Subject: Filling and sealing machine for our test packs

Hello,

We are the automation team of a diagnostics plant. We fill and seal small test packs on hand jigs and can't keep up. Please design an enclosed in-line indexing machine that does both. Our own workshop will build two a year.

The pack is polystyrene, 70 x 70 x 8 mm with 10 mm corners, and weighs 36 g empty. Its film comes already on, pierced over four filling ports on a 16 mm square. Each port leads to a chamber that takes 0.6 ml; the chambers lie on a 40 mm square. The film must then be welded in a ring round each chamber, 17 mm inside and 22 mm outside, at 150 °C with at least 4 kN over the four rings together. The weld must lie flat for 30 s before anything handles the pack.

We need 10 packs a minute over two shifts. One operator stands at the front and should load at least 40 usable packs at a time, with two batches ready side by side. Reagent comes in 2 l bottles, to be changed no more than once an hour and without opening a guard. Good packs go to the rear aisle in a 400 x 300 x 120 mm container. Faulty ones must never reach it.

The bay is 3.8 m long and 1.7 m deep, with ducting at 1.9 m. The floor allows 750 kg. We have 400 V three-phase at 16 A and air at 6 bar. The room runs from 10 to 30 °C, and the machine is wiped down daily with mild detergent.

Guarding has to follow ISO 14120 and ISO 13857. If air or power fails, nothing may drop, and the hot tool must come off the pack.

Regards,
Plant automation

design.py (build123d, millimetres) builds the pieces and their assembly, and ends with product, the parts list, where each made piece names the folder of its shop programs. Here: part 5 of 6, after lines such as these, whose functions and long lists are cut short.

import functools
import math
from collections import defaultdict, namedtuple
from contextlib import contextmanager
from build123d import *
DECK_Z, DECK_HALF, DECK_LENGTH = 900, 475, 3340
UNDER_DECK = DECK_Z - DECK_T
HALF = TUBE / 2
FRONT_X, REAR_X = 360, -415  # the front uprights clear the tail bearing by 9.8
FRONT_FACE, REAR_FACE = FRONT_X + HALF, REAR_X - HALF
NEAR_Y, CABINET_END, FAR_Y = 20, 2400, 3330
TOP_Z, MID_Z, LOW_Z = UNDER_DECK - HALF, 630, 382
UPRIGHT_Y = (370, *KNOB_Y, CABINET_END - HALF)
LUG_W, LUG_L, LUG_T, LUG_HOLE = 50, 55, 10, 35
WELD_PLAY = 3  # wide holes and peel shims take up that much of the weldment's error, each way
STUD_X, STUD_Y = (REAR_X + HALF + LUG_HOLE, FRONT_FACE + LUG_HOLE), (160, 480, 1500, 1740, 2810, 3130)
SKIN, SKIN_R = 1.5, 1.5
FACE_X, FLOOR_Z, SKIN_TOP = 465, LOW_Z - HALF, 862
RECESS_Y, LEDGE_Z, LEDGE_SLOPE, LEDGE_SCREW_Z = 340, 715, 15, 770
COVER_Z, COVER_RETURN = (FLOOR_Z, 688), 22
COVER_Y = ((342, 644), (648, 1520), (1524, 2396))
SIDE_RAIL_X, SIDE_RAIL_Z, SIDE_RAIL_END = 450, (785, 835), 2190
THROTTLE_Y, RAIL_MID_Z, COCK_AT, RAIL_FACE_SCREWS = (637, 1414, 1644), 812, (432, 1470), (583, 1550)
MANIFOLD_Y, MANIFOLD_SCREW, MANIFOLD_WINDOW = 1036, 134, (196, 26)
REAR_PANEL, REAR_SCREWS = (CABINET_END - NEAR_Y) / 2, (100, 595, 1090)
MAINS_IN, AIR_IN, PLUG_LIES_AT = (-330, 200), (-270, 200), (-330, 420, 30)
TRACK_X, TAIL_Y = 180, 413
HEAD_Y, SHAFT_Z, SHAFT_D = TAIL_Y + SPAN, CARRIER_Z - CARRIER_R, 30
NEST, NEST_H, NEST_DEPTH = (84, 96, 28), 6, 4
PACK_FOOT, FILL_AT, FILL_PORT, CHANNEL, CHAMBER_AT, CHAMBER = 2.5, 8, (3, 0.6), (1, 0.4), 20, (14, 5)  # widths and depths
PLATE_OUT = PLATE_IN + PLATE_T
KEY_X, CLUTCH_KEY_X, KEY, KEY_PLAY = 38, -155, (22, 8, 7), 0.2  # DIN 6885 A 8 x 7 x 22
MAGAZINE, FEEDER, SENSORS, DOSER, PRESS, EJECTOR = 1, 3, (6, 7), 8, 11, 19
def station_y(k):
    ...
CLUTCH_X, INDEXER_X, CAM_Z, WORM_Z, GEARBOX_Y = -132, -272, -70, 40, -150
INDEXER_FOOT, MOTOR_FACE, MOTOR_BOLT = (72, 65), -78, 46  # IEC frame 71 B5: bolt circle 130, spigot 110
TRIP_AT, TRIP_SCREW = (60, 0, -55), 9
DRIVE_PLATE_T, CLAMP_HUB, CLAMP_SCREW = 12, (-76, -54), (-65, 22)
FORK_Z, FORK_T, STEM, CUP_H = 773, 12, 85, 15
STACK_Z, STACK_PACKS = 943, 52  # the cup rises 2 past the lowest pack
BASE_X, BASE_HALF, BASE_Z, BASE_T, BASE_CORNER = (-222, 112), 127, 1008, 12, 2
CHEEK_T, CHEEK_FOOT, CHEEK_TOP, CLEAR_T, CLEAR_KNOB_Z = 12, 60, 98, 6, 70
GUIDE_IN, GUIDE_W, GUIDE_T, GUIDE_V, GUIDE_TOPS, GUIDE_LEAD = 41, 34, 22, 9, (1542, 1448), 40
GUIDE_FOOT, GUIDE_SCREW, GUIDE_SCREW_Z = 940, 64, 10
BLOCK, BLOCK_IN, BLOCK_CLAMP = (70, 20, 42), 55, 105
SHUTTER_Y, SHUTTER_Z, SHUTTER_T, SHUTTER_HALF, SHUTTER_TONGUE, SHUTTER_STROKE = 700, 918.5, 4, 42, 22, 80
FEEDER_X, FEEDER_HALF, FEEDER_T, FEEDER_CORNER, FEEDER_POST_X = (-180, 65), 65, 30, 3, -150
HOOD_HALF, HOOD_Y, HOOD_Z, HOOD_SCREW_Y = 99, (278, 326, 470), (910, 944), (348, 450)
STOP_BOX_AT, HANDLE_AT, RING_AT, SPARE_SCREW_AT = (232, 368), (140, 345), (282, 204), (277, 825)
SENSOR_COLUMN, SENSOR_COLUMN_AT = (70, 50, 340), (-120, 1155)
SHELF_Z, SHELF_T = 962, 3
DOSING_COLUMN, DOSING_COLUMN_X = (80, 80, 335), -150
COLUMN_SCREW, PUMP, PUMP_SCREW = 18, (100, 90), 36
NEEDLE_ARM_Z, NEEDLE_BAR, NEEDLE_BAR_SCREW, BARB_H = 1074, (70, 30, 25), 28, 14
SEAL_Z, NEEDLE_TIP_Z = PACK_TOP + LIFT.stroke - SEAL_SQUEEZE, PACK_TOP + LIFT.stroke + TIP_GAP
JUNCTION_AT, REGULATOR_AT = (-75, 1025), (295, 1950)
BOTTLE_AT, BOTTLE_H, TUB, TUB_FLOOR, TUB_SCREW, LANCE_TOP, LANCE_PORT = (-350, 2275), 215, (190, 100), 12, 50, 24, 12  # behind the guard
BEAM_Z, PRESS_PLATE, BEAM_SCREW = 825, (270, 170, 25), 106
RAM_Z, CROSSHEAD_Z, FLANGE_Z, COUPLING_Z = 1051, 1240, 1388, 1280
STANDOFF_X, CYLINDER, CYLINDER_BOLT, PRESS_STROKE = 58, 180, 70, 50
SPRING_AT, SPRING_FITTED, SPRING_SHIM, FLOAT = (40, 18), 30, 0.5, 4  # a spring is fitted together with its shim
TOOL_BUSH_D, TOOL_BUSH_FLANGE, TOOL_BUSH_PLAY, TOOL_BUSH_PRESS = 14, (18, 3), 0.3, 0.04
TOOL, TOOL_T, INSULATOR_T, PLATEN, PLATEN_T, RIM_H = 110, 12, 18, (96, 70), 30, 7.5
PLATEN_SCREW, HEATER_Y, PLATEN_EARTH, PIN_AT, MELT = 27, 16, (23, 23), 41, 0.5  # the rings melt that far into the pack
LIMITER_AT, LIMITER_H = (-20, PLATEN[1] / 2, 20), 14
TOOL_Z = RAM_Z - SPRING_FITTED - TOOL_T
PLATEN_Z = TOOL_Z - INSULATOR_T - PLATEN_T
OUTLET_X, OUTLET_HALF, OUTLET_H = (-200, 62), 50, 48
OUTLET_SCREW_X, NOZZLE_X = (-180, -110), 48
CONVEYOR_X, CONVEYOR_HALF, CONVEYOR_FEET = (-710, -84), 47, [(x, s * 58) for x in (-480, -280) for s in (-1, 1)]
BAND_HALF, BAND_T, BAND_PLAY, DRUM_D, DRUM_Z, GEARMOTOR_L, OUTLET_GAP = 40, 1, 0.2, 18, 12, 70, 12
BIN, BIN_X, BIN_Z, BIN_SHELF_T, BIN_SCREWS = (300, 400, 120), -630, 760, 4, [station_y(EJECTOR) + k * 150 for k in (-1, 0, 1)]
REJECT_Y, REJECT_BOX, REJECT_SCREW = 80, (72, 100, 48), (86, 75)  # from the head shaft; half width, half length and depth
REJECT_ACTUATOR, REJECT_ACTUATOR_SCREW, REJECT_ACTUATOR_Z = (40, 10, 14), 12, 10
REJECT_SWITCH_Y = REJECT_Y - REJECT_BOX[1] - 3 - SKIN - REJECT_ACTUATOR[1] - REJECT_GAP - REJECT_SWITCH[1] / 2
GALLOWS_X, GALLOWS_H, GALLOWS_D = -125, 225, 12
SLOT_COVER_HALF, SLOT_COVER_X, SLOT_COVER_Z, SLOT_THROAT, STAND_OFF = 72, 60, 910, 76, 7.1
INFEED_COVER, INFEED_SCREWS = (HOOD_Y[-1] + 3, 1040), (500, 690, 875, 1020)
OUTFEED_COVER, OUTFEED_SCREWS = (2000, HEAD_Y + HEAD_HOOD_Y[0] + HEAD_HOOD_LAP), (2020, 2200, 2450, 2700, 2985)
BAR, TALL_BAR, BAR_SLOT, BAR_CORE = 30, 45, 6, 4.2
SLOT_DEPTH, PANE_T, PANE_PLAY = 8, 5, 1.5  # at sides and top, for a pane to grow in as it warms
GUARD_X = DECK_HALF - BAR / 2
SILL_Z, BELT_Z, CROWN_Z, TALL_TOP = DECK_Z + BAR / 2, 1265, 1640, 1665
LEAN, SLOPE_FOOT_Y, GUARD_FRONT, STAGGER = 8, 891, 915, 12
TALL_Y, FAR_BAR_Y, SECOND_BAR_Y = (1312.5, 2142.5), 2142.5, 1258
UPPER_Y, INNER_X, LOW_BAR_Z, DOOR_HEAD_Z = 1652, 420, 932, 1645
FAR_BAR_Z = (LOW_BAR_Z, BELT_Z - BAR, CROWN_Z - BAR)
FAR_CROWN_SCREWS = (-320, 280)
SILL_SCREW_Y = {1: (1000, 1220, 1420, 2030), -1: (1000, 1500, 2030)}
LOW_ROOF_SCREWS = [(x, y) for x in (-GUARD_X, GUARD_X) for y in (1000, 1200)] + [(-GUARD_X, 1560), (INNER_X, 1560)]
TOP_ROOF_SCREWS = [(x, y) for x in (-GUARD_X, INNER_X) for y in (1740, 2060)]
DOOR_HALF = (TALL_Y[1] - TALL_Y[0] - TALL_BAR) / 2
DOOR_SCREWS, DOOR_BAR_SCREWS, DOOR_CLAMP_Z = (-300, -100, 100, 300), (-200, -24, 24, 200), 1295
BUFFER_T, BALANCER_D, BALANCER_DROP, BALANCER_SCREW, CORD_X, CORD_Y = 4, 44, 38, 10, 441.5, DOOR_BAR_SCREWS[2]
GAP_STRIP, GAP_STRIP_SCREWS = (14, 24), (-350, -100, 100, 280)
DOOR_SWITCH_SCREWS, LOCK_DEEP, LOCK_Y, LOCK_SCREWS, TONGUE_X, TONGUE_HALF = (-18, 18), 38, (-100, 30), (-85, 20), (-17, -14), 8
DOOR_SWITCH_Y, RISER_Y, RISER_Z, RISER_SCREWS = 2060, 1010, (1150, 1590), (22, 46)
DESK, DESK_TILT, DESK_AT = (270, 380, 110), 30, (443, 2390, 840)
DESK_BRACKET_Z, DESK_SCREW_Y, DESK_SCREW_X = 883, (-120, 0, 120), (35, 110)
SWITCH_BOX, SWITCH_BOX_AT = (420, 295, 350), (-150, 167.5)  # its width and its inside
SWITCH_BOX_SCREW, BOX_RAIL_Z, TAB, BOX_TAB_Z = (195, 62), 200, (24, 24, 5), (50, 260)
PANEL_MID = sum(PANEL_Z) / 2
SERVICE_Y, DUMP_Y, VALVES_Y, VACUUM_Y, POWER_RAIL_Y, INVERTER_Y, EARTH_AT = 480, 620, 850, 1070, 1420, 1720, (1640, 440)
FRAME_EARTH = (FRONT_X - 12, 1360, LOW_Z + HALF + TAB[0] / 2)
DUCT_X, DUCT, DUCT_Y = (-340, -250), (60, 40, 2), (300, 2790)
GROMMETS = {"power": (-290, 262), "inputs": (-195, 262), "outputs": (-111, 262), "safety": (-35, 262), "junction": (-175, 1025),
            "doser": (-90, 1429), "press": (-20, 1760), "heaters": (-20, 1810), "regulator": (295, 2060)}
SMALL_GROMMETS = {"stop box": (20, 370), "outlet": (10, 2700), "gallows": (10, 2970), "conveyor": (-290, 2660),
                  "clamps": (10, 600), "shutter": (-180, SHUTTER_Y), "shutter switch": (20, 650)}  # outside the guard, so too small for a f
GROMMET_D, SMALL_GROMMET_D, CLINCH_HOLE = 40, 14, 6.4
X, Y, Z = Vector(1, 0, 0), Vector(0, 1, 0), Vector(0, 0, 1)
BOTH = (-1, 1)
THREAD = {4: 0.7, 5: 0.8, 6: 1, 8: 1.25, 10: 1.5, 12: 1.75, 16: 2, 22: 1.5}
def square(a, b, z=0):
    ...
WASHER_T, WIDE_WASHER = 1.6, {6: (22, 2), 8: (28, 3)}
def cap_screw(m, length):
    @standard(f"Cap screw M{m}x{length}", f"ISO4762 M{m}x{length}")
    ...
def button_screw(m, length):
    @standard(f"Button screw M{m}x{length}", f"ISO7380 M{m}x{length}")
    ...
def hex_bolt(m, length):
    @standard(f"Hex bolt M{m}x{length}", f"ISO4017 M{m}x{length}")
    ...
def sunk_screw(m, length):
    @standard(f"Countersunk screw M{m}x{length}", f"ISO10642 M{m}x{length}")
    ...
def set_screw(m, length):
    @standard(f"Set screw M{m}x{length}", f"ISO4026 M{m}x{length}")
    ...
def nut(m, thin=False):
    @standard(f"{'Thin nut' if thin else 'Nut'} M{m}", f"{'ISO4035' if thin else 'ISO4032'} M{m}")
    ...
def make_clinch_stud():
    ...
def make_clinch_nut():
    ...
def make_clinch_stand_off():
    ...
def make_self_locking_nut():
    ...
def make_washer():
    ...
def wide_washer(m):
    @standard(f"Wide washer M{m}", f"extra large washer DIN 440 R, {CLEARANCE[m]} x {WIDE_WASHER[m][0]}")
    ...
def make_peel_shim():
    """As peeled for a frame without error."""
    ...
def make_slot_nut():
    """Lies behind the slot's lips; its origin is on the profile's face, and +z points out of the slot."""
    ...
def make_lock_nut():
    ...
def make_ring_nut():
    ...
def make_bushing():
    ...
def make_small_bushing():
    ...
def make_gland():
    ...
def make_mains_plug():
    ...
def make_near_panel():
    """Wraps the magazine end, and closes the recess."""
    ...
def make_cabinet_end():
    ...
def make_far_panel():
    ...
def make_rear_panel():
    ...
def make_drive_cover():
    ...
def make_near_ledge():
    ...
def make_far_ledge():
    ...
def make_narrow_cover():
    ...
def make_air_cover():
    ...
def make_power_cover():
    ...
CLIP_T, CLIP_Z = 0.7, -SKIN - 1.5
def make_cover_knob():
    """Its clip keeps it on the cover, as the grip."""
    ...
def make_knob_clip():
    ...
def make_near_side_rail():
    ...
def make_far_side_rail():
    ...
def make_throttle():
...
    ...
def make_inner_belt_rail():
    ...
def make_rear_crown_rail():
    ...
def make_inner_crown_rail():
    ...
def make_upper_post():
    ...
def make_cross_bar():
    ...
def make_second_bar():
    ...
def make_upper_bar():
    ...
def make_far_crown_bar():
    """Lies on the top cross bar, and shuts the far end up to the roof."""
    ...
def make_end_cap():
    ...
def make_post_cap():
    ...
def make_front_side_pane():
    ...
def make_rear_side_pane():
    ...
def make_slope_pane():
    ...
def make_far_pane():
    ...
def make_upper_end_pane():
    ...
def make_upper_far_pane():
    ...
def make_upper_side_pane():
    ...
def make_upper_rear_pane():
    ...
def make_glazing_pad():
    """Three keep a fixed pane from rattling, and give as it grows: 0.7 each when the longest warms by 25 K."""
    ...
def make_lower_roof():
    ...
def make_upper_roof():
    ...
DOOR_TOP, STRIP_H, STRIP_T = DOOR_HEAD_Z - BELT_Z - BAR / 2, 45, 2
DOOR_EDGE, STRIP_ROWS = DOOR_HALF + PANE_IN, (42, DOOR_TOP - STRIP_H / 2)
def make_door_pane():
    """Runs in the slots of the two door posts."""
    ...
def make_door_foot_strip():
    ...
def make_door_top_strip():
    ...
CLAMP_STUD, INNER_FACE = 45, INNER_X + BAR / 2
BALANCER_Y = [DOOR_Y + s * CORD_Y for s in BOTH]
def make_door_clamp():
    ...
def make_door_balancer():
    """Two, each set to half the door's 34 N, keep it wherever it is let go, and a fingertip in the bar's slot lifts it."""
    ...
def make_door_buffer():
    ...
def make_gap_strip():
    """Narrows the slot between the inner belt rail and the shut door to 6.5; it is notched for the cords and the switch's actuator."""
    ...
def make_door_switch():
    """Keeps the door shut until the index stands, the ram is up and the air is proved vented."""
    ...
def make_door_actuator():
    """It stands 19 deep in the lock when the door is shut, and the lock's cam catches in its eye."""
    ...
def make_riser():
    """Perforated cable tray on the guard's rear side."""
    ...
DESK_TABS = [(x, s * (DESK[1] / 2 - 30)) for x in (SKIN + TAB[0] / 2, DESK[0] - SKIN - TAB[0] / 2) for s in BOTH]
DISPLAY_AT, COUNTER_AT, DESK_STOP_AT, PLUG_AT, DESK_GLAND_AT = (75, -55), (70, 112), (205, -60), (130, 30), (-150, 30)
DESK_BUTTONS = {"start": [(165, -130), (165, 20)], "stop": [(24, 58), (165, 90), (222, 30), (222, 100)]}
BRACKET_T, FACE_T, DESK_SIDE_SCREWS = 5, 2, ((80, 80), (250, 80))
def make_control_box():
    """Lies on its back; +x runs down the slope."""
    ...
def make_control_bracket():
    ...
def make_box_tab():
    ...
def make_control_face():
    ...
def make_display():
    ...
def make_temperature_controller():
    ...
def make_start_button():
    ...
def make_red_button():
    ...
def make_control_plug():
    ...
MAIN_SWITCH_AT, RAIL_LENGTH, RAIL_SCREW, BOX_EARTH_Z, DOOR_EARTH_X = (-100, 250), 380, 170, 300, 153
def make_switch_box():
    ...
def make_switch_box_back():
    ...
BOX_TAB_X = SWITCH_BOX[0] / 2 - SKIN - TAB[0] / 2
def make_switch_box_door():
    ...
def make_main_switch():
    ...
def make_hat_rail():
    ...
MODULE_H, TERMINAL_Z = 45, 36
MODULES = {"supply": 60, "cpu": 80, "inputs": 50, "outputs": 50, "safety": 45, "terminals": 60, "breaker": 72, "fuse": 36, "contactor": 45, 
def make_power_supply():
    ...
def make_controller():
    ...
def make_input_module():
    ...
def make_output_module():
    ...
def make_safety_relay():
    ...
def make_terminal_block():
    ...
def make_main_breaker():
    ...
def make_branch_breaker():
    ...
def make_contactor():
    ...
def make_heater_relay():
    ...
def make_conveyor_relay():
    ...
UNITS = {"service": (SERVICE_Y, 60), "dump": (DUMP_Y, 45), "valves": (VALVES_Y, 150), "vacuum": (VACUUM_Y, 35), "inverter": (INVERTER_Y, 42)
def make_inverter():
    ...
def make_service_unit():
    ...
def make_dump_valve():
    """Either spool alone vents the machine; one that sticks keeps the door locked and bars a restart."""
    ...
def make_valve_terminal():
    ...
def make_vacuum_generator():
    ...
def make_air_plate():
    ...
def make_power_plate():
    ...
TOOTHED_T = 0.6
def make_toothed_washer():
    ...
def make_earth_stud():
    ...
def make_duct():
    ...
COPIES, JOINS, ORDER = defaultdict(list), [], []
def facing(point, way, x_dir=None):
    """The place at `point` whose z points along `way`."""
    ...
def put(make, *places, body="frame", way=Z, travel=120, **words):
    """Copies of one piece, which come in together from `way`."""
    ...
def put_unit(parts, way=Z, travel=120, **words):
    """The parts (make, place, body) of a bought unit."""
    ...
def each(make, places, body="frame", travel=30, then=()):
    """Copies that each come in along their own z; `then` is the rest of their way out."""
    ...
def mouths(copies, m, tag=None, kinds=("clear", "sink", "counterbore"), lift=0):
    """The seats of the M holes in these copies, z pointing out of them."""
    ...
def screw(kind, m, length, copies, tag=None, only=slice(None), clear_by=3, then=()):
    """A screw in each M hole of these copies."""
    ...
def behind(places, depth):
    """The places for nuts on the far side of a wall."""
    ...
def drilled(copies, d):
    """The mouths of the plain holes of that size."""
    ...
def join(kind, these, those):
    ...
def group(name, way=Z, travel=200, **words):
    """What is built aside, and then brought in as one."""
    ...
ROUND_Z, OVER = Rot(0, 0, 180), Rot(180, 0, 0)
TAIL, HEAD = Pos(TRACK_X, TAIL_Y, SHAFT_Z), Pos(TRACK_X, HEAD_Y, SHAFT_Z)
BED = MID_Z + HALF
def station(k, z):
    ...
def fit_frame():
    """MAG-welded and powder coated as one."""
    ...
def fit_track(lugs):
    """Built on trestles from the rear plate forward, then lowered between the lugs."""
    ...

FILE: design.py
def fit_drive():
    indexer = HEAD * Pos(INDEXER_X, 0, 0)
    cam = indexer * Pos(0, 0, CAM_Z)
    gearbox = cam * Pos(0, GEARBOX_Y, 0)
    worm = gearbox * Pos(0, 0, WORM_Z)
    put(make_key, HEAD * Pos(CLUTCH_KEY_X, 0, KEY_FLOOR), body="head shaft")
    clutch = put(make_clutch, HEAD * Pos(CLUTCH_X, 0, 0), body="head shaft", way=-X)
    holes = drilled(COPIES["Drive plate"], 8 + 2 * WELD_PLAY)
    put(make_peel_shim, *behind(holes, DRIVE_PLATE_T), travel=260)
    with group("indexer", path=[[-45, 0, 0], [0, 0, 260]]):
        housing, turret, _ = put_unit([(make_indexer_housing, indexer, "frame"), (make_index_turret, indexer, "head shaft"), (make_index_cam, cam, "camshaft")])
        screw(cap_screw, 4, 45, put(make_trip_switch, indexer * Pos(TRIP_AT), way=X))
    screw(cap_screw, 8, 45, [housing])
    each(wide_washer(8), holes)
    each(nut(8), [at * Pos(0, 0, WIDE_WASHER[8][1]) for at in holes])
    screw(cap_screw, 8, 30, clutch)
    join("clamp", clutch, [turret])
    each(set_screw(6, 10), [at * Pos(0, 0, KEY_FLOOR + KEY[2] + 10 - 31) for at in mouths(clutch, 6, kinds=["tap"])], "head shaft")
    case, _, _ = put_unit([(make_gearbox_housing, gearbox, "frame"), (make_worm_wheel, gearbox, "camshaft"), (make_worm, worm, "rotor")], path=[[0, -105, 0], [0, 0, 260]])
    screw(hex_bolt, 6, 16, [case])
    motor = worm * Pos(MOTOR_FACE, 0, 0)
    put_unit([(make_motor_stator, motor, "frame"), (make_motor_rotor, motor, "rotor")], path=[[-34, 0, 0], [0, 0, -14], [-320, 0, 0]])
    screw(hex_bolt, 8, 20, [case])
    encoder = cam * Pos(0, INDEXER_HALF, 0)
    body, _ = put_unit([(make_encoder_body, encoder, "frame"), (make_encoder_hub, encoder, "camshaft")], path=[[0, ENCODER_HUB + 2, 0], [0, 0, 220]])
    screw(cap_screw, 4, 10, [body])
    each(set_screw(4, 5), [encoder * facing((CAM_D / 2 + 5, ENCODER_HUB - 5, 0), X)], "camshaft")


MODULE_AT = {}


def fit_modules(at, modules):
    """A top-hat rail, and its modules clipped on side by side."""
    rail = put(make_hat_rail, at, way=Plane(at).z_dir, travel=320)
    screw(button_screw, 5, 6, rail)
    x = -RAIL_LENGTH / 2 + 8
    for name, make, width in modules:
        MODULE_AT[name] = at * Pos(x + MODULES[width] / 2, 0, 0)
        join("snap", put(make, MODULE_AT[name], way=Plane(at).z_dir, travel=320), rail)
        x += MODULES[width] + 2


def fit_earth(at, body="frame", travel=320):
    each(make_toothed_washer, [at], body, travel)
    each(make_earth_stud, [at * Pos(0, 0, TOOTHED_T)], body, travel)


def fit_clinched_screws(sheet):
    holes = drilled(sheet, CLINCH_HOLE)
    join("press", each(make_clinch_nut, behind(holes, SKIN)), sheet)
    each(button_screw(5, 8), holes)


def fit_cabinet():
    back = FRONT_X - HALF
    screw(button_screw, 5, 12, put(make_duct, *[(x, DUCT_Y[0], BED) for x in DUCT_X], path=[[0, 0, 10], [0, -DUCT_Y[1], 0]]))
    for make, bay in ((make_air_plate, 0), (make_power_plate, 1)):
        with group(make.title.lower(), -X, 120):
            plate = put(make, (back, UPRIGHT_Y[bay], PANEL_MID))
            join("press", each(make_clinch_nut, drilled(plate, CLINCH_HOLE)), plate)
        screw(button_screw, 5, 12, plate)
    for make, name in ((make_service_unit, "service"), (make_dump_valve, "dump"), (make_valve_terminal, "valves"), (make_vacuum_generator, "vacuum"), (make_inverter, "inverter")):
        screw(button_screw, 5, 8, put(make, (back, UNITS[name][0], PANEL_MID), way=X, travel=160))
    fit_modules(facing((back, POWER_RAIL_Y, PANEL_MID), X, Y), [
        ("mains terminals", make_terminal_block, "terminals"), ("main breaker", make_main_breaker, "breaker"), ("supply breaker", make_branch_breaker, "fuse"),
        ("heater breaker", make_branch_breaker, "fuse"), ("heater relay", make_heater_relay, "relay"), ("contactor", make_contactor, "contactor"), ("second contactor", make_contactor, "contactor")])
    fit_earth(facing((back, *EARTH_AT), X))
    fit_earth(facing(FRAME_EARTH, -Y), travel=30)
    screw(cap_screw, 5, 16, put(make_control_bracket, (FRONT_FACE, DESK_AT[1], DESK_BRACKET_Z), way=X))


def fit_deck():
    """Each section gets its clinch parts, its bushings and the small things that stand on it before it is laid on."""
    standing = [(make_magazine_cheek, [(x, station_y(MAGAZINE)) for x in CHEEK_X], "cheeks", 16), (make_ring_handle, [RING_AT], "ring", 12),
                (make_junction_box, [JUNCTION_AT], "junction", 10), (make_regulator, [REGULATOR_AT], "regulator", 8), (make_spill_tub, [BOTTLE_AT], "tub", 8)]
    sections = [(make_near_deck, 0, 0), (make_front_magazine_deck, 1, 1), (make_rear_magazine_deck, 1, -1), (make_front_press_deck, 2, 1), (make_rear_press_deck, 2, -1), (make_far_deck, 3, 0)]
    studs, plates = [(x, y) for x in STUD_X for y in STUD_Y], []
    for make, k, side in sections:
        with group(make.title.lower(), Z, 380):
            plate = put(make, (0, DECK_BOUNDS[k], DECK_Z))
            join("press", put(make_clinch_stud, *[Pos(x, y, DECK_Z) * OVER for x, y in on_deck(studs, k, side)], travel=30), plate)
            if on_deck(CLINCH_NUTS, k, side):
                join("press", put(make_clinch_nut, *[Pos(x, y, UNDER_DECK) * OVER for x, y in on_deck(CLINCH_NUTS, k, side)], way=-Z, travel=10), plate)
            if on_deck(STAND_OFFS, k, side):
                join("press", put(make_clinch_stand_off, *[(x, y, UNDER_DECK) for x, y in on_deck(STAND_OFFS, k, side)], way=-Z, travel=15), plate)
            for kind, ways in ((make_bushing, GROMMETS), (make_small_bushing, SMALL_GROMMETS)):
                if on_deck(ways.values(), k, side):
                    join("press", put(kind, *[(x, y, DECK_Z) for x, y in on_deck(ways.values(), k, side)], travel=20), plate)
            for thing, points, tag, length in standing:
                for x, y in on_deck(points, k, side):
                    put(thing, (x, y, DECK_Z))
                    screw(cap_screw, DECK_SCREWS[tag][0], length, plate, tag)
        plates += plate
    for s, x in zip(BOTH, STUD_X):
        for make, drop in ((wide_washer(6), LUG_T), (nut(6), LUG_T + WIDE_WASHER[6][1])):
            each(make, [Pos(x, y, UNDER_DECK - drop) * OVER for y in STUD_Y], travel=60, then=[X * 200 * s])
    for make, strip, (y, _) in ((make_infeed_cover, make_infeed_strip, INFEED_COVER), (make_outfeed_cover, make_outfeed_strip, OUTFEED_COVER)):
        put(strip, *[(TRACK_X + s * SLOT_COVER_X, y, DECK_Z) for s in BOTH])
        screw(button_screw, 5, 12, put(make, (TRACK_X, y, SLOT_COVER_Z)))
    put(button_screw(5, 8), (*SPARE_SCREW_AT, DECK_Z), travel=15)
    return plates


SHUTTER_PLACE = Pos(TRACK_X, SHUTTER_Y, DECK_Z)


def fit_shutter():
    screw(sunk_screw, 5, 16, put(make_shutter_switch, SHUTTER_PLACE))
    case, _ = put_unit([(make_shutter_cylinder, SHUTTER_PLACE, "frame"), (make_shutter_yoke, SHUTTER_PLACE, "shutter")])
    screw(button_screw, 5, 8, [case])
    screw(button_screw, 4, 12, put(make_shutter, (TRACK_X, SHUTTER_Y, SHUTTER_Z), body="shutter"))


def fit_throat(body):
    """What hangs under a magazine's plate."""
    at = station(GRIPS[body], BASE_Z)
    retainers = put(make_retainer, *[at * Rot(0, 0, 90 * s) for s in BOTH], way=-Z)
    screw(button_screw, 4, 6, retainers)
    screw(cap_screw, 4, 60, put(make_stack_jaw, at * Pos(JAW_X, 0, 0), way=-Z))
    case, yoke = put_unit([(make_clamp_cylinder, at, "frame"), (make_clamp_yoke, at, body)], -Z)
    screw(cap_screw, 4, 60, [case])
    join("glue", put(make_clamp_pad, at * Pos(GRIP_YOKE_X, 0, 0), body=body, path=[[5, 0, 0], [0, 0, -120]]), [yoke])
    put(make_level_sensor, at * Pos(*LEVEL_SENSOR_AT[GRIPS[body]], 0), way=-Z)
    return retainers


def fit_magazines():
    base, feeder = station(MAGAZINE, BASE_Z), station(FEEDER, BASE_Z)
    with group("magazine"):
        plate = put(make_magazine_plate, base)
        retainers = fit_throat("stack clamp")
        screw(button_screw, 4, 6, put(make_throat_wall, *[base * Rot(0, 0, 90 * k) for k in (-1, 0, 1)], way=-Z))
        each(button_screw(6, 10), mouths(plate, 6, "spare", ["tap"]))
        each(button_screw(5, 8), mouths(plate, 5, kinds=["tap"]))
    screw(sunk_screw, 6, 25, plate)
    for s, make in zip(BOTH, (make_tall_guide, make_short_guide)):
        turn = Rot(0, 0, 135 - 90 * s)
        with group(make.title.lower(), Z, 150):
            put(make, station(MAGAZINE, GUIDE_FOOT) * turn * Pos(GUIDE_IN + GUIDE_W / 2, 0, 0))
            holder = put(make_guide_block, base * Pos(0, 0, BASE_T + BLOCK[2] / 2) * turn * Rot(90 - 90 * s, 0, 0) * Pos(BLOCK_IN, -BLOCK_MID, 0), way=ACROSS)
            screw(button_screw, 5, 35, holder)
    each(make_washer, mouths(plate, 6, "blocks", ["tap"], lift=BLOCK[2]))
    each(cap_screw(6, 55), mouths(plate, 6, "blocks", ["tap"], lift=BLOCK[2] + WASHER_T), travel=60)
    for s, cheek in zip(BOTH, COPIES["Magazine cheek"][::-1]):
        side = put(make_clear_side, cheek.at * Pos(s * CHEEK_T / 2 - CLEAR_T * (s < 0), 0, 0), path=[[5 * s, 0, 0], [0, 0, 130]])
        flip = (lambda places: places) if s > 0 else (lambda places: behind(places, CLEAR_T))
        each(make_side_knob, flip(mouths(side, 6, "knob")))
        each(make_thumb_screw, flip(mouths(side, 6, "latch")))
        each(button_screw(4, 12), flip(mouths(side, 4)))

    put(make_feeder_post, station(FEEDER, DECK_Z) * Pos(FEEDER_POST_X, 0, 0))
    screw(cap_screw, 8, 30, COPIES["Feeder angle"], "columns", then=[(-60, 0, 0), Z * -60, X * -600])
    with group("feeder"):
        top = put(make_feeder_plate, feeder)
        fit_throat("second clamp")
        screw(button_screw, 4, 8, put(make_feeder_skirt, feeder, way=X))
        screw(button_screw, 4, 8, put(make_feeder_back, feeder, way=Y))
    screw(cap_screw, 8, 35, top)
    return retainers


def fit_feeder_rods():
    """They lean over the guard's roof, so they go in after it; set in retaining compound."""
    for make, foot in zip((make_long_rod, make_middle_rod, make_short_rod), ROD_FEET):
        join("glue", put(make, station(FEEDER, BASE_Z) * facing(foot, RODS_WAY), way=RODS_WAY), COPIES["Feeder plate"])


def fit_tail_hood():
    put(make_hood_cheek, *[(TRACK_X + s * (HOOD_HALF - 5), TAIL_Y, DECK_Z) for s in BOTH])
    with group("tail hood"):
        hood = put(make_tail_hood, (TRACK_X, TAIL_Y, DECK_Z))
        floor = DECK_Z + HOOD_TOP + SKIN
        box = put(make_stop_box_base, (*STOP_BOX_AT, floor))
        put(make_hood_handle, (*HANDLE_AT, floor))
        screw(button_screw, 5, 8, hood, "parts")
    screw(cap_screw, 5, 50, hood, "deck")
    screw(button_screw, 5, 8, hood, "feet")
    with group("stop button"):
        lid = put(make_stop_box_lid, (*STOP_BOX_AT, floor + 26))
        each(make_stop_button, mouths(lid, 22), travel=50)
        each(make_ring_nut, behind(mouths(lid, 22), 6), travel=40)

def fit_dosing():
    put(make_sensor_column, (TRACK_X + SENSOR_COLUMN_AT[0], SENSOR_COLUMN_AT[1], DECK_Z))
    column = station(DOSER, DECK_Z) * Pos(DOSING_COLUMN_X, 0, 0)
    put(make_dosing_column, column)
    screw(cap_screw, 8, 30, COPIES["Station angle"], "columns", then=[(-60, -40, 0), Z * -60, X * -600])
    with group("sensor shelf", X):
        shelf = put(make_sensor_shelf, (TRACK_X, SENSOR_COLUMN_AT[1], SHELF_Z))
        put(make_pack_sensor, *[station(k, SHELF_Z + SHELF_T) for k in SENSORS])
        put(make_code_reader, (TRACK_X, READER_Y, SHELF_Z + SHELF_T))
        screw(button_screw, 4, 8, shelf)
    screw(cap_screw, 6, 12, shelf)

    at = station(DOSER, NEEDLE_ARM_Z)
    hung = at * Pos(LIFT_X, 0, 0) * Rot(0, 180, 0)
    bar_at = at * Pos(0, 0, -FORK_T - NEEDLE_BAR[2])
    case, _ = put_unit([(make_lift_cylinder, hung, "frame"), (make_lift_yoke, hung, "needle head")], X)
    screw(cap_screw, 6, 50, [case])
    with group("needle head", X):
        arms = put(make_needle_arm, at, body="needle head")
        put(make_needle_bar, bar_at, body="needle head", way=-Z)
        screw(cap_screw, 5, 18, arms)
        ports = [Pos(p) for p in square(FILL_AT, FILL_AT)]
        needles = put(make_needle, *[bar_at * p for p in ports], body="needle head", way=-Z, travel=20)
        join("press", put(make_needle_seal, *[station(DOSER, SEAL_Z) * p for p in ports], body="needle head", way=-Z, travel=20), needles)
        each(make_hose_barb, [at * Pos(0, 0, -FORK_T) * p for p in ports], "needle head")
    screw(cap_screw, 6, 20, arms)
    top = station(DOSER, DECK_Z + DOSING_COLUMN[2])
    with group("pump"):
        arms = put(make_pump_arm, top)
        put(make_dosing_pump, top * Pos(0, 0, PUMP_ARM_T))
        screw(cap_screw, 6, 25, arms)
        put(make_stroke_screw, top * Pos(0, 0, PUMP_ARM_T + PUMP[1]))
    screw(cap_screw, 8, 30, arms)


def fit_press():
    ram_top = RAM_Z + PRESS_PLATE[2]
    screw(button_screw, 5, 8, put(make_stripper_plate, station(PRESS, SLOT_COVER_Z)))
    with group("ram", Z, 320):
        ram = put(make_ram_plate, station(PRESS, RAM_Z), body="ram")
        join("press", put(make_ram_bush, *[station(PRESS, ram_top) * Pos(p) for p in POSTS], body="ram"), ram)
        join("press", put(make_tool_bush, *[station(PRESS, ram_top) * Pos(p) for p in square(*SPRING_AT)], body="ram"), ram)
        put(make_push_rod, station(PRESS, ram_top - ROD_PILOT), body="ram")
        screw(cap_screw, 12, 60, put(make_stop_collar, station(PRESS, RAM_Z - STOP_COLLAR), body="ram", way=-Z))
        put(make_rod_coupling, station(PRESS, COUPLING_Z), body="ram")
        springs = square(*SPRING_AT)
        put(make_spring_shim, *[station(PRESS, RAM_Z - SPRING_SHIM) * Pos(p) for p in springs], body="ram", way=-Z)
        put(make_die_spring, *[station(PRESS, TOOL_Z + TOOL_T) * Pos(p) for p in springs], body="ram", way=-Z)
        with group("tool", -Z):
            platen = station(PRESS, PLATEN_Z)
            hot = put(make_platen, platen, body="tool")
            each(make_heater, [platen * facing((-PLATEN[0] / 2, s * HEATER_Y, HEATER_Z), -X) for s in BOTH], "tool", 90)
            each(set_screw(5, 12), [platen * Pos(0, s * HEATER_Y, HEATER_Z + 4 + 12) for s in BOTH], "tool")
            fit_earth(platen * facing((-PLATEN[0] / 2, *PLATEN_EARTH), -X), "tool")
            each(make_probe, [platen * facing((-PLATEN[0] / 2, 0, HEATER_Z), -X)], "tool")
            each(make_thermal_cut_out, [platen * facing(LIMITER_AT, Y)], "tool")
            put(make_insulator, platen * Pos(0, 0, PLATEN_T), body="tool")
            plate = put(make_tool_plate, station(PRESS, TOOL_Z), body="tool")
            screw(cap_screw, 6, 50, hot)
            screw(cap_screw, 4, 35, put(make_heater_box, station(PRESS, TOOL_Z) * Pos(-TOOL / 2, 0, 0), body="tool", way=-X))
            join("press", put(make_locating_pin, *[station(PRESS, TOOL_Z) * Pos(s * PIN_AT, s * PIN_AT, 0) for s in BOTH], body="tool", way=-Z, travel=70), plate)
        put(make_shoulder_screw, *[station(PRESS, ram_top + TOOL_BUSH_FLANGE[1]) * Pos(p) for p in springs], body="tool")
    with group("crosshead"):
        head = put(make_crosshead, station(PRESS, CROSSHEAD_Z))
        put(make_stand_off, *[station(PRESS, CROSSHEAD_Z + PRESS_PLATE[2]) * Pos(s * STANDOFF_X, 0, 0) for s in BOTH])
        screw(cap_screw, 12, 50, head, "stand-offs")
    screw(cap_screw, 12, 45, head, "posts")
    screw(cap_screw, 12, 30, put(make_cylinder_flange, station(PRESS, FLANGE_Z)))
    at = station(PRESS, FLANGE_Z + FLANGE_T)
    case, _ = put_unit([(make_press_cylinder, at, "frame"), (make_press_piston, at, "ram")], travel=140)
    screw(cap_screw, 12, 160, [case])


DRUM = station(EJECTOR, DECK_Z + DRUM_Z) * Pos(CONVEYOR_X[0], 0, 0)


def fit_outlet():
    bed, *_ = put_unit([(make_conveyor_bed, station(EJECTOR, DECK_Z), "frame"), (make_conveyor_belt, station(EJECTOR, DECK_Z), "frame"), (make_conveyor_drum, DRUM, "drum")])
    screw(button_screw, 5, 8, [bed])
    with group("outlet"):
        hood = put(make_outlet_hood, station(EJECTOR, DECK_Z))
        put(make_nozzle, station(EJECTOR, DECK_Z + OUTLET_H) * Pos(NOZZLE_X, 0, 0), way=-Z)
        each(nut(8), behind(mouths(hood, 8), SKIN))
    screw(button_screw, 5, 8, hood)
    screw(button_screw, 5, 8, put(make_head_hood, (TRACK_X, HEAD_Y, DECK_Z)))
    gallows = put(make_gallows, station(EJECTOR + 1, DECK_Z) * Pos(GALLOWS_X, 0, 0))
    each(set_screw(8, 12), mouths(COPIES["Gallows socket"], 8, kinds=["tap"]))
    join("clamp", put(make_outlet_sensor, station(EJECTOR + 1, DECK_Z + GALLOWS_H), way=X), gallows)


def fit_guard(decks):
    def nuts(points, face, way=Y, travel=1300, body="frame"):
        """Slot nuts, slid in from a bar's end one after the other."""
        for p in sorted(points, key=lambda p: Vector(p).dot(way)):
            put(make_slot_nut, facing(p, face, way.cross(face)), body=body, way=way, travel=travel)

    def bolt(copies, tag="bar", only=slice(None), length=40):
        screw(sunk_screw, 5, length, copies, tag, only, clear_by=20)

    def roof_nuts(screws, x, z):
        nuts([(x, y, z + BAR / 2) for at_x, y in screws if at_x == x], Z)

    def lengthwise(x, y, z):
        return facing((x, y, z), X, Y)

    def crosswise(y, z):
        return facing((0, y, z), -Y, X)

    def glaze(make, at, high=150, way=Z, travel=760):
        """A fixed pane, with a pad on its top, and one on each side at that height."""
        with group(make.title.lower(), way, travel):
            pane = put(make, at)
            for edge in make().faces().filter_by(Axis.Z, reverse=True).sort_by(Axis.Y)[1:]:
                middle, out = edge.center(), edge.normal_at()
                run = Z.cross(out)
                shift = (high - middle.Y) / run.Y if abs(run.Y) > 0.5 else 0
                join("glue", each(make_glazing_pad, [at * facing(middle + run * shift, out, Z)]), pane)

    sills = [(make_front_sill, GUARD_X, SILL_START, NEAR_END), (make_door_sill, GUARD_X, DOOR_Y - DOOR_HALF, DOOR_Y + DOOR_HALF), (make_rear_sill, -GUARD_X, SILL_START, LEFT_END)]
    for make, x, y0, y1 in sills:
        with group(make.title.lower()):
            put(make, (x, y0, SILL_Z))
            nuts([(x, y, DECK_Z) for y in SILL_SCREW_Y[1 if x > 0 else -1] if y0 < y < y1], -Z)
            if make is make_door_sill:
                nuts([(BETWEEN, DOOR_SWITCH_Y + y, SILL_Z) for y in LOCK_SCREWS], -X)
                screw(cap_screw, 5, 45, put(make_door_switch, (BETWEEN, DOOR_SWITCH_Y, SILL_Z), way=-X))
    for s in BOTH:
        each(cap_screw(5, 8), [at for at in mouths(decks, 5, "sills") if s * at.position.X > 0], travel=50, then=[X * 120 * s])
    near_post, far_post = put(make_near_door_post, (GUARD_X, TALL_Y[0], DECK_Z)), put(make_far_door_post, (GUARD_X, TALL_Y[1], DECK_Z))
    screw(cap_screw, 5, 20, decks, "posts", clear_by=40, then=[X * 120])
    corner = put(make_rear_corner_post, (-GUARD_X, FAR_BAR_Y, DECK_Z))
    bolt(corner, "sill")
    lean, slopes = Rot(-LEAN, 0, 0), []
    for s, pane, post in ((1, make_front_side_pane, make_front_slope_post), (-1, make_rear_side_pane, make_rear_slope_post)):
        glaze(pane, lengthwise(s * GUARD_X, SILL_START, SILL_Z))
        slopes += put(post, Pos(s * GUARD_X, SLOPE_FOOT_Y, DECK_Z) * lean, way=-Y)
    bolt(slopes, "sill")
    foot = Pos(0, SLOPE_FOOT_Y, DECK_Z) * lean
    put(make_cross_bar, foot * Pos(-BETWEEN, 0, (LOW_BAR_Z - DECK_Z) * math.hypot(1, TILT)), way=LEANING, travel=380)
    bolt(slopes)
    glaze(make_slope_pane, foot * crosswise(0, 0), way=LEANING, travel=380)

    with group("front belt rail", Z, 420):
        front = put(make_front_belt_rail, (GUARD_X, GUARD_FRONT, BELT_Z))
        roof_nuts(LOW_ROOF_SCREWS, GUARD_X, BELT_Z)
    with group("rear belt rail", Z, 420):
        rear = put(make_rear_belt_rail, (-GUARD_X, GUARD_FRONT, BELT_Z))
        roof_nuts(LOW_ROOF_SCREWS, -GUARD_X, BELT_Z)
        nuts([(-DECK_HALF, RISER_Y + y, BELT_Z) for y in RISER_SCREWS], -X, -Y)
        put(make_upper_post, (-GUARD_X, UPPER_POST_Y, ROOF_Z))
        bolt(rear, "post")
    bolt(front + rear, "slope")
    bolt(near_post, "belt", length=50)
    bolt(corner, "belt")
    put(make_cross_bar, (-BETWEEN, FRONT_BAR_Y, BELT_Z))
    second = put(make_second_bar, (-BETWEEN, SECOND_BAR_Y, BELT_Z))
    bolt(front)
    bolt(rear, only=slice(2))

    def far_bar(k, *screws):
        with group(f"far bar {k + 1}", Z, 760):
            put(make_cross_bar, (-BETWEEN, FAR_BAR_Y, FAR_BAR_Z[k]))
            nuts([(x, FAR_BAR_Y, FAR_BAR_Z[k] + BAR / 2) for x in screws], Z, X)
        for post in (corner, far_post):
            bolt(post, only=slice(k, k + 1))

    far_bar(0)
    glaze(make_far_pane, crosswise(FAR_BAR_Y, FAR_BAR_Z[0]))
    far_bar(1, INNER_X)
    with group("inner belt rail", Z, 420):
        inner = put(make_inner_belt_rail, (INNER_X, INNER_START, BELT_Z))
        roof_nuts(LOW_ROOF_SCREWS, INNER_X, BELT_Z)
        nuts([(INNER_FACE, DOOR_Y + y, BELT_Z) for y in GAP_STRIP_SCREWS], X)
        put(make_upper_post, (INNER_X, UPPER_POST_Y, ROOF_Z))
        bolt(inner, "post")
    bolt(second)
    bolt(inner, "nut", length=30)
    put(make_upper_bar, (-BETWEEN, UPPER_Y, BELT_Z), travel=420)
    bolt(inner)
    bolt(rear, only=slice(2, 3))
    glaze(make_upper_end_pane, crosswise(UPPER_Y, BELT_Z), travel=440)
    glaze(make_upper_far_pane, crosswise(FAR_BAR_Y, FAR_BAR_Z[1]), BAR, travel=440)
    far_bar(2, *FAR_CROWN_SCREWS, INNER_X)
    glaze(make_upper_rear_pane, lengthwise(-GUARD_X, UPPER_POST_Y, BELT_Z), travel=420)
    glaze(make_upper_side_pane, lengthwise(INNER_X, UPPER_POST_Y, BELT_Z), FAR_BAR_Z[2] - BELT_Z, travel=420)
    crowns = []
    for make, x in ((make_rear_crown_rail, -GUARD_X), (make_inner_crown_rail, INNER_X)):
        with group(make.title.lower()):
            crowns += put(make, (x, UPPER_START, CROWN_Z))
            roof_nuts(TOP_ROOF_SCREWS, x, CROWN_Z)
            if x == INNER_X:
                nuts([(INNER_FACE, y + s * BALANCER_SCREW, CROWN_Z) for y in BALANCER_Y for s in BOTH], X)
    bolt(crowns, "post")
    bolt(crowns, "nut", length=30)
    bolt(corner, "crown")
    bolt(put(make_far_crown_bar, (-BETWEEN, FAR_BAR_Y, CROWN_Z)), "nut", length=30)
    put(make_upper_bar, (-BETWEEN, UPPER_Y, CROWN_Z))
    bolt(crowns)
    screw(button_screw, 5, 8, put(make_gap_strip, (INNER_FACE, DOOR_Y, BELT_Z), way=X))
    screw(button_screw, 5, 8, put(make_door_balancer, *[(INNER_FACE, y, CROWN_Z) for y in BALANCER_Y], way=X))

    def bolt_strip(pane, row):
        screw(button_screw, 4, 12, pane, only=slice(row, None, 2))
        each(make_self_locking_nut, behind(mouths(pane, 4)[row::2], PANE_T + STRIP_T), "door", 15)

    door = Pos(GUARD_X, DOOR_Y, BELT_Z)
    with group("door bar", X, 80):
        low_bar = put(make_door_bar, door * Pos(0, 2 - DOOR_HALF, 0), body="door")
        join("glue", put(make_door_buffer, door * Pos(0, 0, -BAR / 2), body="door", way=-Z), low_bar)
        nuts([(BETWEEN, middle + y, BELT_Z) for middle, places in ((DOOR_Y, DOOR_BAR_SCREWS), (DOOR_SWITCH_Y, DOOR_SWITCH_SCREWS)) for y in places], -X, body="door")
        screw(button_screw, 5, 8, put(make_door_foot_strip, door, body="door", way=-X), "bar")
        screw(sunk_screw, 5, 14, put(make_door_actuator, (BETWEEN - STRIP_T, DOOR_SWITCH_Y, BELT_Z), body="door", way=-X))
    with group("door pane", Z, 440):
        pane = put(make_door_pane, lengthwise(GUARD_X, DOOR_Y, BELT_Z), body="door")
        put(make_door_top_strip, door * Pos(-PANE_T / 2, 0, STRIP_ROWS[1]), body="door", way=-X)
        bolt_strip(pane, 1)
    bolt_strip(pane, 0)
    put(make_door_head, (GUARD_X, DOOR_Y - DOOR_HALF, DOOR_HEAD_Z))
    bolt(near_post + far_post, "head", length=50)
    each(make_door_clamp, [facing((GUARD_X, DOOR_Y + DOOR_EDGE + CLAMP_STUD, DOOR_CLAMP_Z), Y)], travel=50)
    join("press", put(make_post_cap, *[(GUARD_X, y, TALL_TOP) for y in TALL_Y]), near_post + far_post)
    capped = front + rear + crowns
    join("press", each(make_end_cap, [c.at * facing((0, 0, 0), -Y, X) for c in capped]), capped)
    join("press", each(make_end_cap, [facing((INNER_X, INNER_END, z), Y, X) for z in (BELT_Z, CROWN_Z)]), inner + crowns[1:])
    screw(button_screw, 5, 12, put(make_lower_roof, (0, GUARD_FRONT, ROOF_Z), travel=420))
    screw(button_screw, 5, 12, put(make_upper_roof, (0, UPPER_START, CROWN_Z + BAR / 2)))
    screw(button_screw, 5, 8, put(make_riser, (-DECK_HALF, RISER_Y, RISER_Z[0]), way=-X))


DESK_PLACE, BOX_PLACE = Pos(DESK_AT) * Rot(0, 90 - DESK_TILT, 0), Pos(*SWITCH_BOX_AT, DECK_Z)


def fit_boxes():
    w, l, h = SWITCH_BOX
    with group("switch box", Z, 60):
        shell = put(make_switch_box, BOX_PLACE)
        back = put(make_switch_box_back, BOX_PLACE * Pos(0, l / 2, 0), way=Y)
        join("weld", back, shell)
        join("press", each(make_clinch_nut, drilled(back, CLINCH_HOLE)), back)
        join("weld", put(make_box_tab, *[BOX_PLACE * facing((s * BOX_TAB_X, -l / 2, z), -Y, X) for s in BOTH for z in BOX_TAB_Z], way=-Y), shell)
    screw(button_screw, 5, 8, shell)
    fit_modules(BOX_PLACE * facing((0, l / 2 - 3, BOX_RAIL_Z), -Y, X), [
        ("supply", make_power_supply, "supply"), ("cpu", make_controller, "cpu"), ("inputs", make_input_module, "inputs"),
        ("outputs", make_output_module, "outputs"), ("safety", make_safety_relay, "safety"), ("terminals", make_terminal_block, "terminals"), ("conveyor relay", make_conveyor_relay, "slim relay")])
    fit_earth(BOX_PLACE * facing((RAIL_SCREW, l / 2 - 3, BOX_EARTH_Z), -Y))
    with group("switch box door", -Y):
        door = put(make_switch_box_door, BOX_PLACE * Pos(0, -l / 2, 0))
        earth = BOX_PLACE * facing((DOOR_EARTH_X, -l / 2, BOX_EARTH_Z), Y)
        join("press", each(make_clinch_nut, behind([earth], SKIN)), door)
        fit_earth(earth)
        each(make_main_switch, mouths(door, 22), travel=60)
        each(make_ring_nut, behind(mouths(door, 22), SKIN), travel=60)
    screw(button_screw, 5, 8, door)

    face_z, out = DESK[2] - FACE_T, Plane(DESK_PLACE).z_dir
    with group("control box", X, 260):
        box = put(make_control_box, DESK_PLACE)
        join("weld", put(make_box_tab, *[DESK_PLACE * Pos(*p, face_z) for p in DESK_TABS], way=out), box)
        fit_clinched_screws(box)
        plug = DESK_PLACE * facing((PLUG_AT[0], -DESK[1] / 2, PLUG_AT[1]), -Y, X)
        each(make_control_plug, [plug])
        each(make_ring_nut, behind([plug], SKIN))
        each(make_gland, mouths(box, 16))
        each(make_lock_nut, behind(mouths(box, 16), SKIN))
    screw(cap_screw, 5, 8, box)
    with group("control face", out):
        face = put(make_control_face, DESK_PLACE * Pos(0, 0, face_z))
        top = DESK_PLACE * Pos(0, 0, DESK[2])
        join("snap", each(make_display, [top * Pos(*DISPLAY_AT, 0)], travel=60) + each(make_temperature_controller, [top * Pos(*COUNTER_AT, 0)], travel=60), face)
        for make, points in ((make_stop_button, [DESK_STOP_AT]), (make_start_button, DESK_BUTTONS["start"]), (make_red_button, DESK_BUTTONS["stop"])):
            each(make, [top * Pos(*p, 0) for p in points], travel=45)
        each(make_ring_nut, behind(mouths(face, 22), FACE_T), travel=40)
    screw(button_screw, 5, 8, face)


def fit_skins():
    for make in (make_near_ledge, make_far_ledge):
        with group(make.title.lower(), path=[[35, 0, 0], [0, 0, -90], [55, 0, 0], [0, 0, -40], [100, 0, 0]]):
            sheet = put(make, (FRONT_FACE, RECESS_Y, LEDGE_Z))
            join("press", each(make_small_bushing, drilled(sheet, SMALL_GROMMET_D)) + each(make_bushing, drilled(sheet, GROMMET_D)), sheet)
        screw(button_screw, 5, 12, sheet)
    for make in (make_near_side_rail, make_far_side_rail):
        with group(make.title.lower(), X):
            rail = put(make, (FRONT_FACE, RECESS_Y, RAIL_MID_Z))
            fit_clinched_screws(rail)
            if make is make_near_side_rail:
                put(make_manifold, (SIDE_RAIL_X - SKIN, MANIFOLD_Y, RAIL_MID_Z), way=-X)
            screw(button_screw, 5, 10, rail, "manifold")
            each(make_throttle, mouths(rail, 16), travel=40)
            each(make_lock_nut, behind(mouths(rail, 16), SKIN), travel=40)
            each(make_drain_cock, mouths(rail, 8))
            each(nut(8), behind(mouths(rail, 8), SKIN), travel=15)
        screw(button_screw, 5, 12, rail, "frame")
    screw(button_screw, 5, 12, put(make_near_panel, (0, NEAR_Y, FLOOR_Z), way=-Y, travel=340))
    screw(button_screw, 5, 12, put(make_cabinet_end, (0, CABINET_END, FLOOR_Z), way=Y, travel=60))
    with group("drive cover", -Z, 280):
        sheet = put(make_drive_cover, (0, HEAD_Y, MID_Z - HALF - 4))
        join("press", each(make_clinch_nut, drilled(sheet, CLINCH_HOLE)), sheet)
    screw(button_screw, 5, 12, sheet, "frame")
    screw(cap_screw, 5, 20, put(make_reject_switch, sheet[0].at * Pos(TRACK_X, REJECT_SWITCH_Y, 0), way=-Z))
    with group("reject box", -Z):
        box = put(make_reject_box, sheet[0].at * Pos(TRACK_X, REJECT_Y, 0) * OVER, way=-Z)
        put(make_reject_actuator, box[0].at * Pos(0, REJECT_BOX[1] + 3 + SKIN, REJECT_ACTUATOR_Z), way=-Y)
        screw(button_screw, 4, 6, box)
    screw(button_screw, 5, 8, box)
    screw(button_screw, 5, 12, put(make_far_panel, (0, FAR_Y, FLOOR_Z), way=Y))
    for k in (0, 1):
        screw(button_screw, 5, 12, put(make_rear_panel, (REAR_FACE, NEAR_Y + k * REAR_PANEL, FLOOR_Z), way=-X))
    for make, (y, _) in zip((make_narrow_cover, make_air_cover, make_power_cover), COVER_Y):
        with group(make.title.lower(), X):
            sheet = put(make, (FACE_X, y, COVER_Z[0]))
            join("press", put(make_clinch_stud, *behind(drilled(sheet, 6), 0), way=X, travel=30) + each(make_clinch_nut, drilled(sheet, CLINCH_HOLE), travel=10), sheet)
            if make is not make_narrow_cover:
                knob, = each(make_cover_knob, mouths(sheet, 8))
                put(make_knob_clip, knob.at * Pos(0, 0, CLIP_Z), way=-Plane(knob.at).x_dir, travel=20)
    screw(button_screw, 8, 16, COPIES["Narrow cover"])
    screw(button_screw, 5, 8, COPIES["Tray"], "covers")


def fit_all():
    lugs = fit_frame()
    nests = fit_track(lugs)
    fit_drive()
    fit_cabinet()
    for make, loaded in ((make_pack, nests[DOSER:PRESS]), (make_sealed_pack, nests[PRESS:EJECTOR - 1])):
        join("rests", put(make, *[n.at * Pos(0, 0, NEST_H - NEST_DEPTH) for n in loaded], body="upper run"), loaded)
    decks = fit_deck()
    fit_tail_hood()
    fit_shutter()
    retainers = fit_magazines()
    fit_dosing()
    fit_press()
    fit_outlet()
    fit_guard(decks)
    fit_feeder_rods()
    fit_skins()
    fit_boxes()
    put(make_mains_plug, PLUG_LIES_AT, way=-X, travel=300)
    shelf = put(make_bin_shelf, (REAR_FACE - SKIN, station_y(EJECTOR), BIN_Z), way=-X)
    screw(button_screw, 5, 16, shelf)
    join("rests", put(make_bin, (BIN_X, station_y(EJECTOR), BIN_Z), way=Y, travel=450), shelf)
    bottle = put(make_bottle, (*BOTTLE_AT, DECK_Z + TUB_FLOOR))
    join("rests", bottle, COPIES["Spill tub"])
    join("rests", put(make_suction_lance, bottle[0].at * Pos(0, 0, BOTTLE_H), travel=BOTTLE_H), bottle)
    join("rests", put(make_pack_stack, station(MAGAZINE, STACK_Z), travel=620) * len(retainers), retainers)


def placed(title):
    return [c.at * c.make() for c in COPIES[title]]


def parts_list():
    """Each piece with its folder or its trade name; bought ones list their threads."""
    pieces = {}
    for title, (first, *_) in COPIES.items():
        make = first.make
        threads = [{"male": b.kind == "stud", "d": b.size, "pitch": 1.5 if b.tag == "fine" else THREAD[b.size], "from": list(b.at), "to": list(b.at + b.way * b.depth)}
                   for b in make.bores if b.kind in ("stud", "tap")]
        pieces[title] = {**make.words, **({"threads": threads} if threads else {})} if "bought" in make.words else {"folder": make.folder, **make.words}
    return pieces


# ---------------------------------------------------------------- cables and hoses

GREY_CABLE, BLACK_CABLE, EARTH_WIRE, BLUE_CABLE = "#77797b plastic", "black rubber", "#9bb52a plastic", "#6f88ab plastic"
HOT_LEAD, AIR_HOSE, ORANGE_HOSE, CLEAR_HOSE = "#b8442c plastic", "#9fc3d2 plastic", "#d8823c plastic", "#e8eef0 plastic"
POWER, SIGNAL = 0, 1
BELOW, ABOVE, HOSE_Z, DROP_X = MID_Z - 5, BED + 80, BED + 8, -170  # cables cross below the track and above the ducts
AISLE_X = (TRACK_X + PLATE_OUT + FRONT_X - HALF) / 2 + 4  # between the track and the front uprights
BACK, ON_DECK = FRONT_X - HALF, DECK_Z + 2.5


def cable(d, finish, *corners, body="frame", to="frame", bend=5, carried=2):
    """Straight runs through the corners, from `body`, which takes the first `carried` points, to `to`, with bends of `bend` diameters' radius where there is room."""
    points = [Vector(p) for p in corners]
    runs = [b - a for a, b in zip(points, points[1:])]
    ways = [run.normalized() for run in runs]
    wanted = [0, *(bend * d * math.tan(math.radians(a.get_angle(b)) / 2) for a, b in zip(ways, ways[1:])), 0]
    shares = [min(1, (run.length - 1) / (a + b or 1)) for run, a, b in zip(runs, wanted, wanted[1:])]
    through = [(points[0], ways[0])]
    for corner, reach, a, b, *share in zip(points[1:], wanted[1:], ways, ways[1:], shares, shares[1:]):
        through += [(corner - a * (reach * min(share)), a), (corner + b * (reach * min(share)), b)]
    through.append((points[-1], ways[-1]))
    return {"d": d, "finish": finish, "through": [[body if k < carried else to, [round(v, 2) for v in p], [round(v, 4) for v in way]] for k, (p, way) in enumerate(through)]}


def terminal(name, along=0, side=1):
    """A terminal on top of a rail module, or under it."""
    return (MODULE_AT[name] * Pos(along, side * MODULE_H, TERMINAL_Z)).position

def bushing(name, turn=None):
    """A place in a bushing: its middle, or one of those round it."""
    return Vector(*(GROMMETS | SMALL_GROMMETS)[name], 0) + (Vector() if turn is None else (X * 10).rotate(Axis.Z, turn))


def at_height(point, z):
    return Vector(point.X, point.Y, z)


def from_lance(side, x):
    """Up from the bottle, with slack to draw the lance, and down to the deck at x."""
    start = Vector(*BOTTLE_AT, DECK_Z + TUB_FLOOR + BOTTLE_H + LANCE_TOP) + Y * (side * LANCE_PORT)
    return [start, start + Z * 60, (x, start.Y, start.Z + 60), (x, start.Y, ON_DECK)]
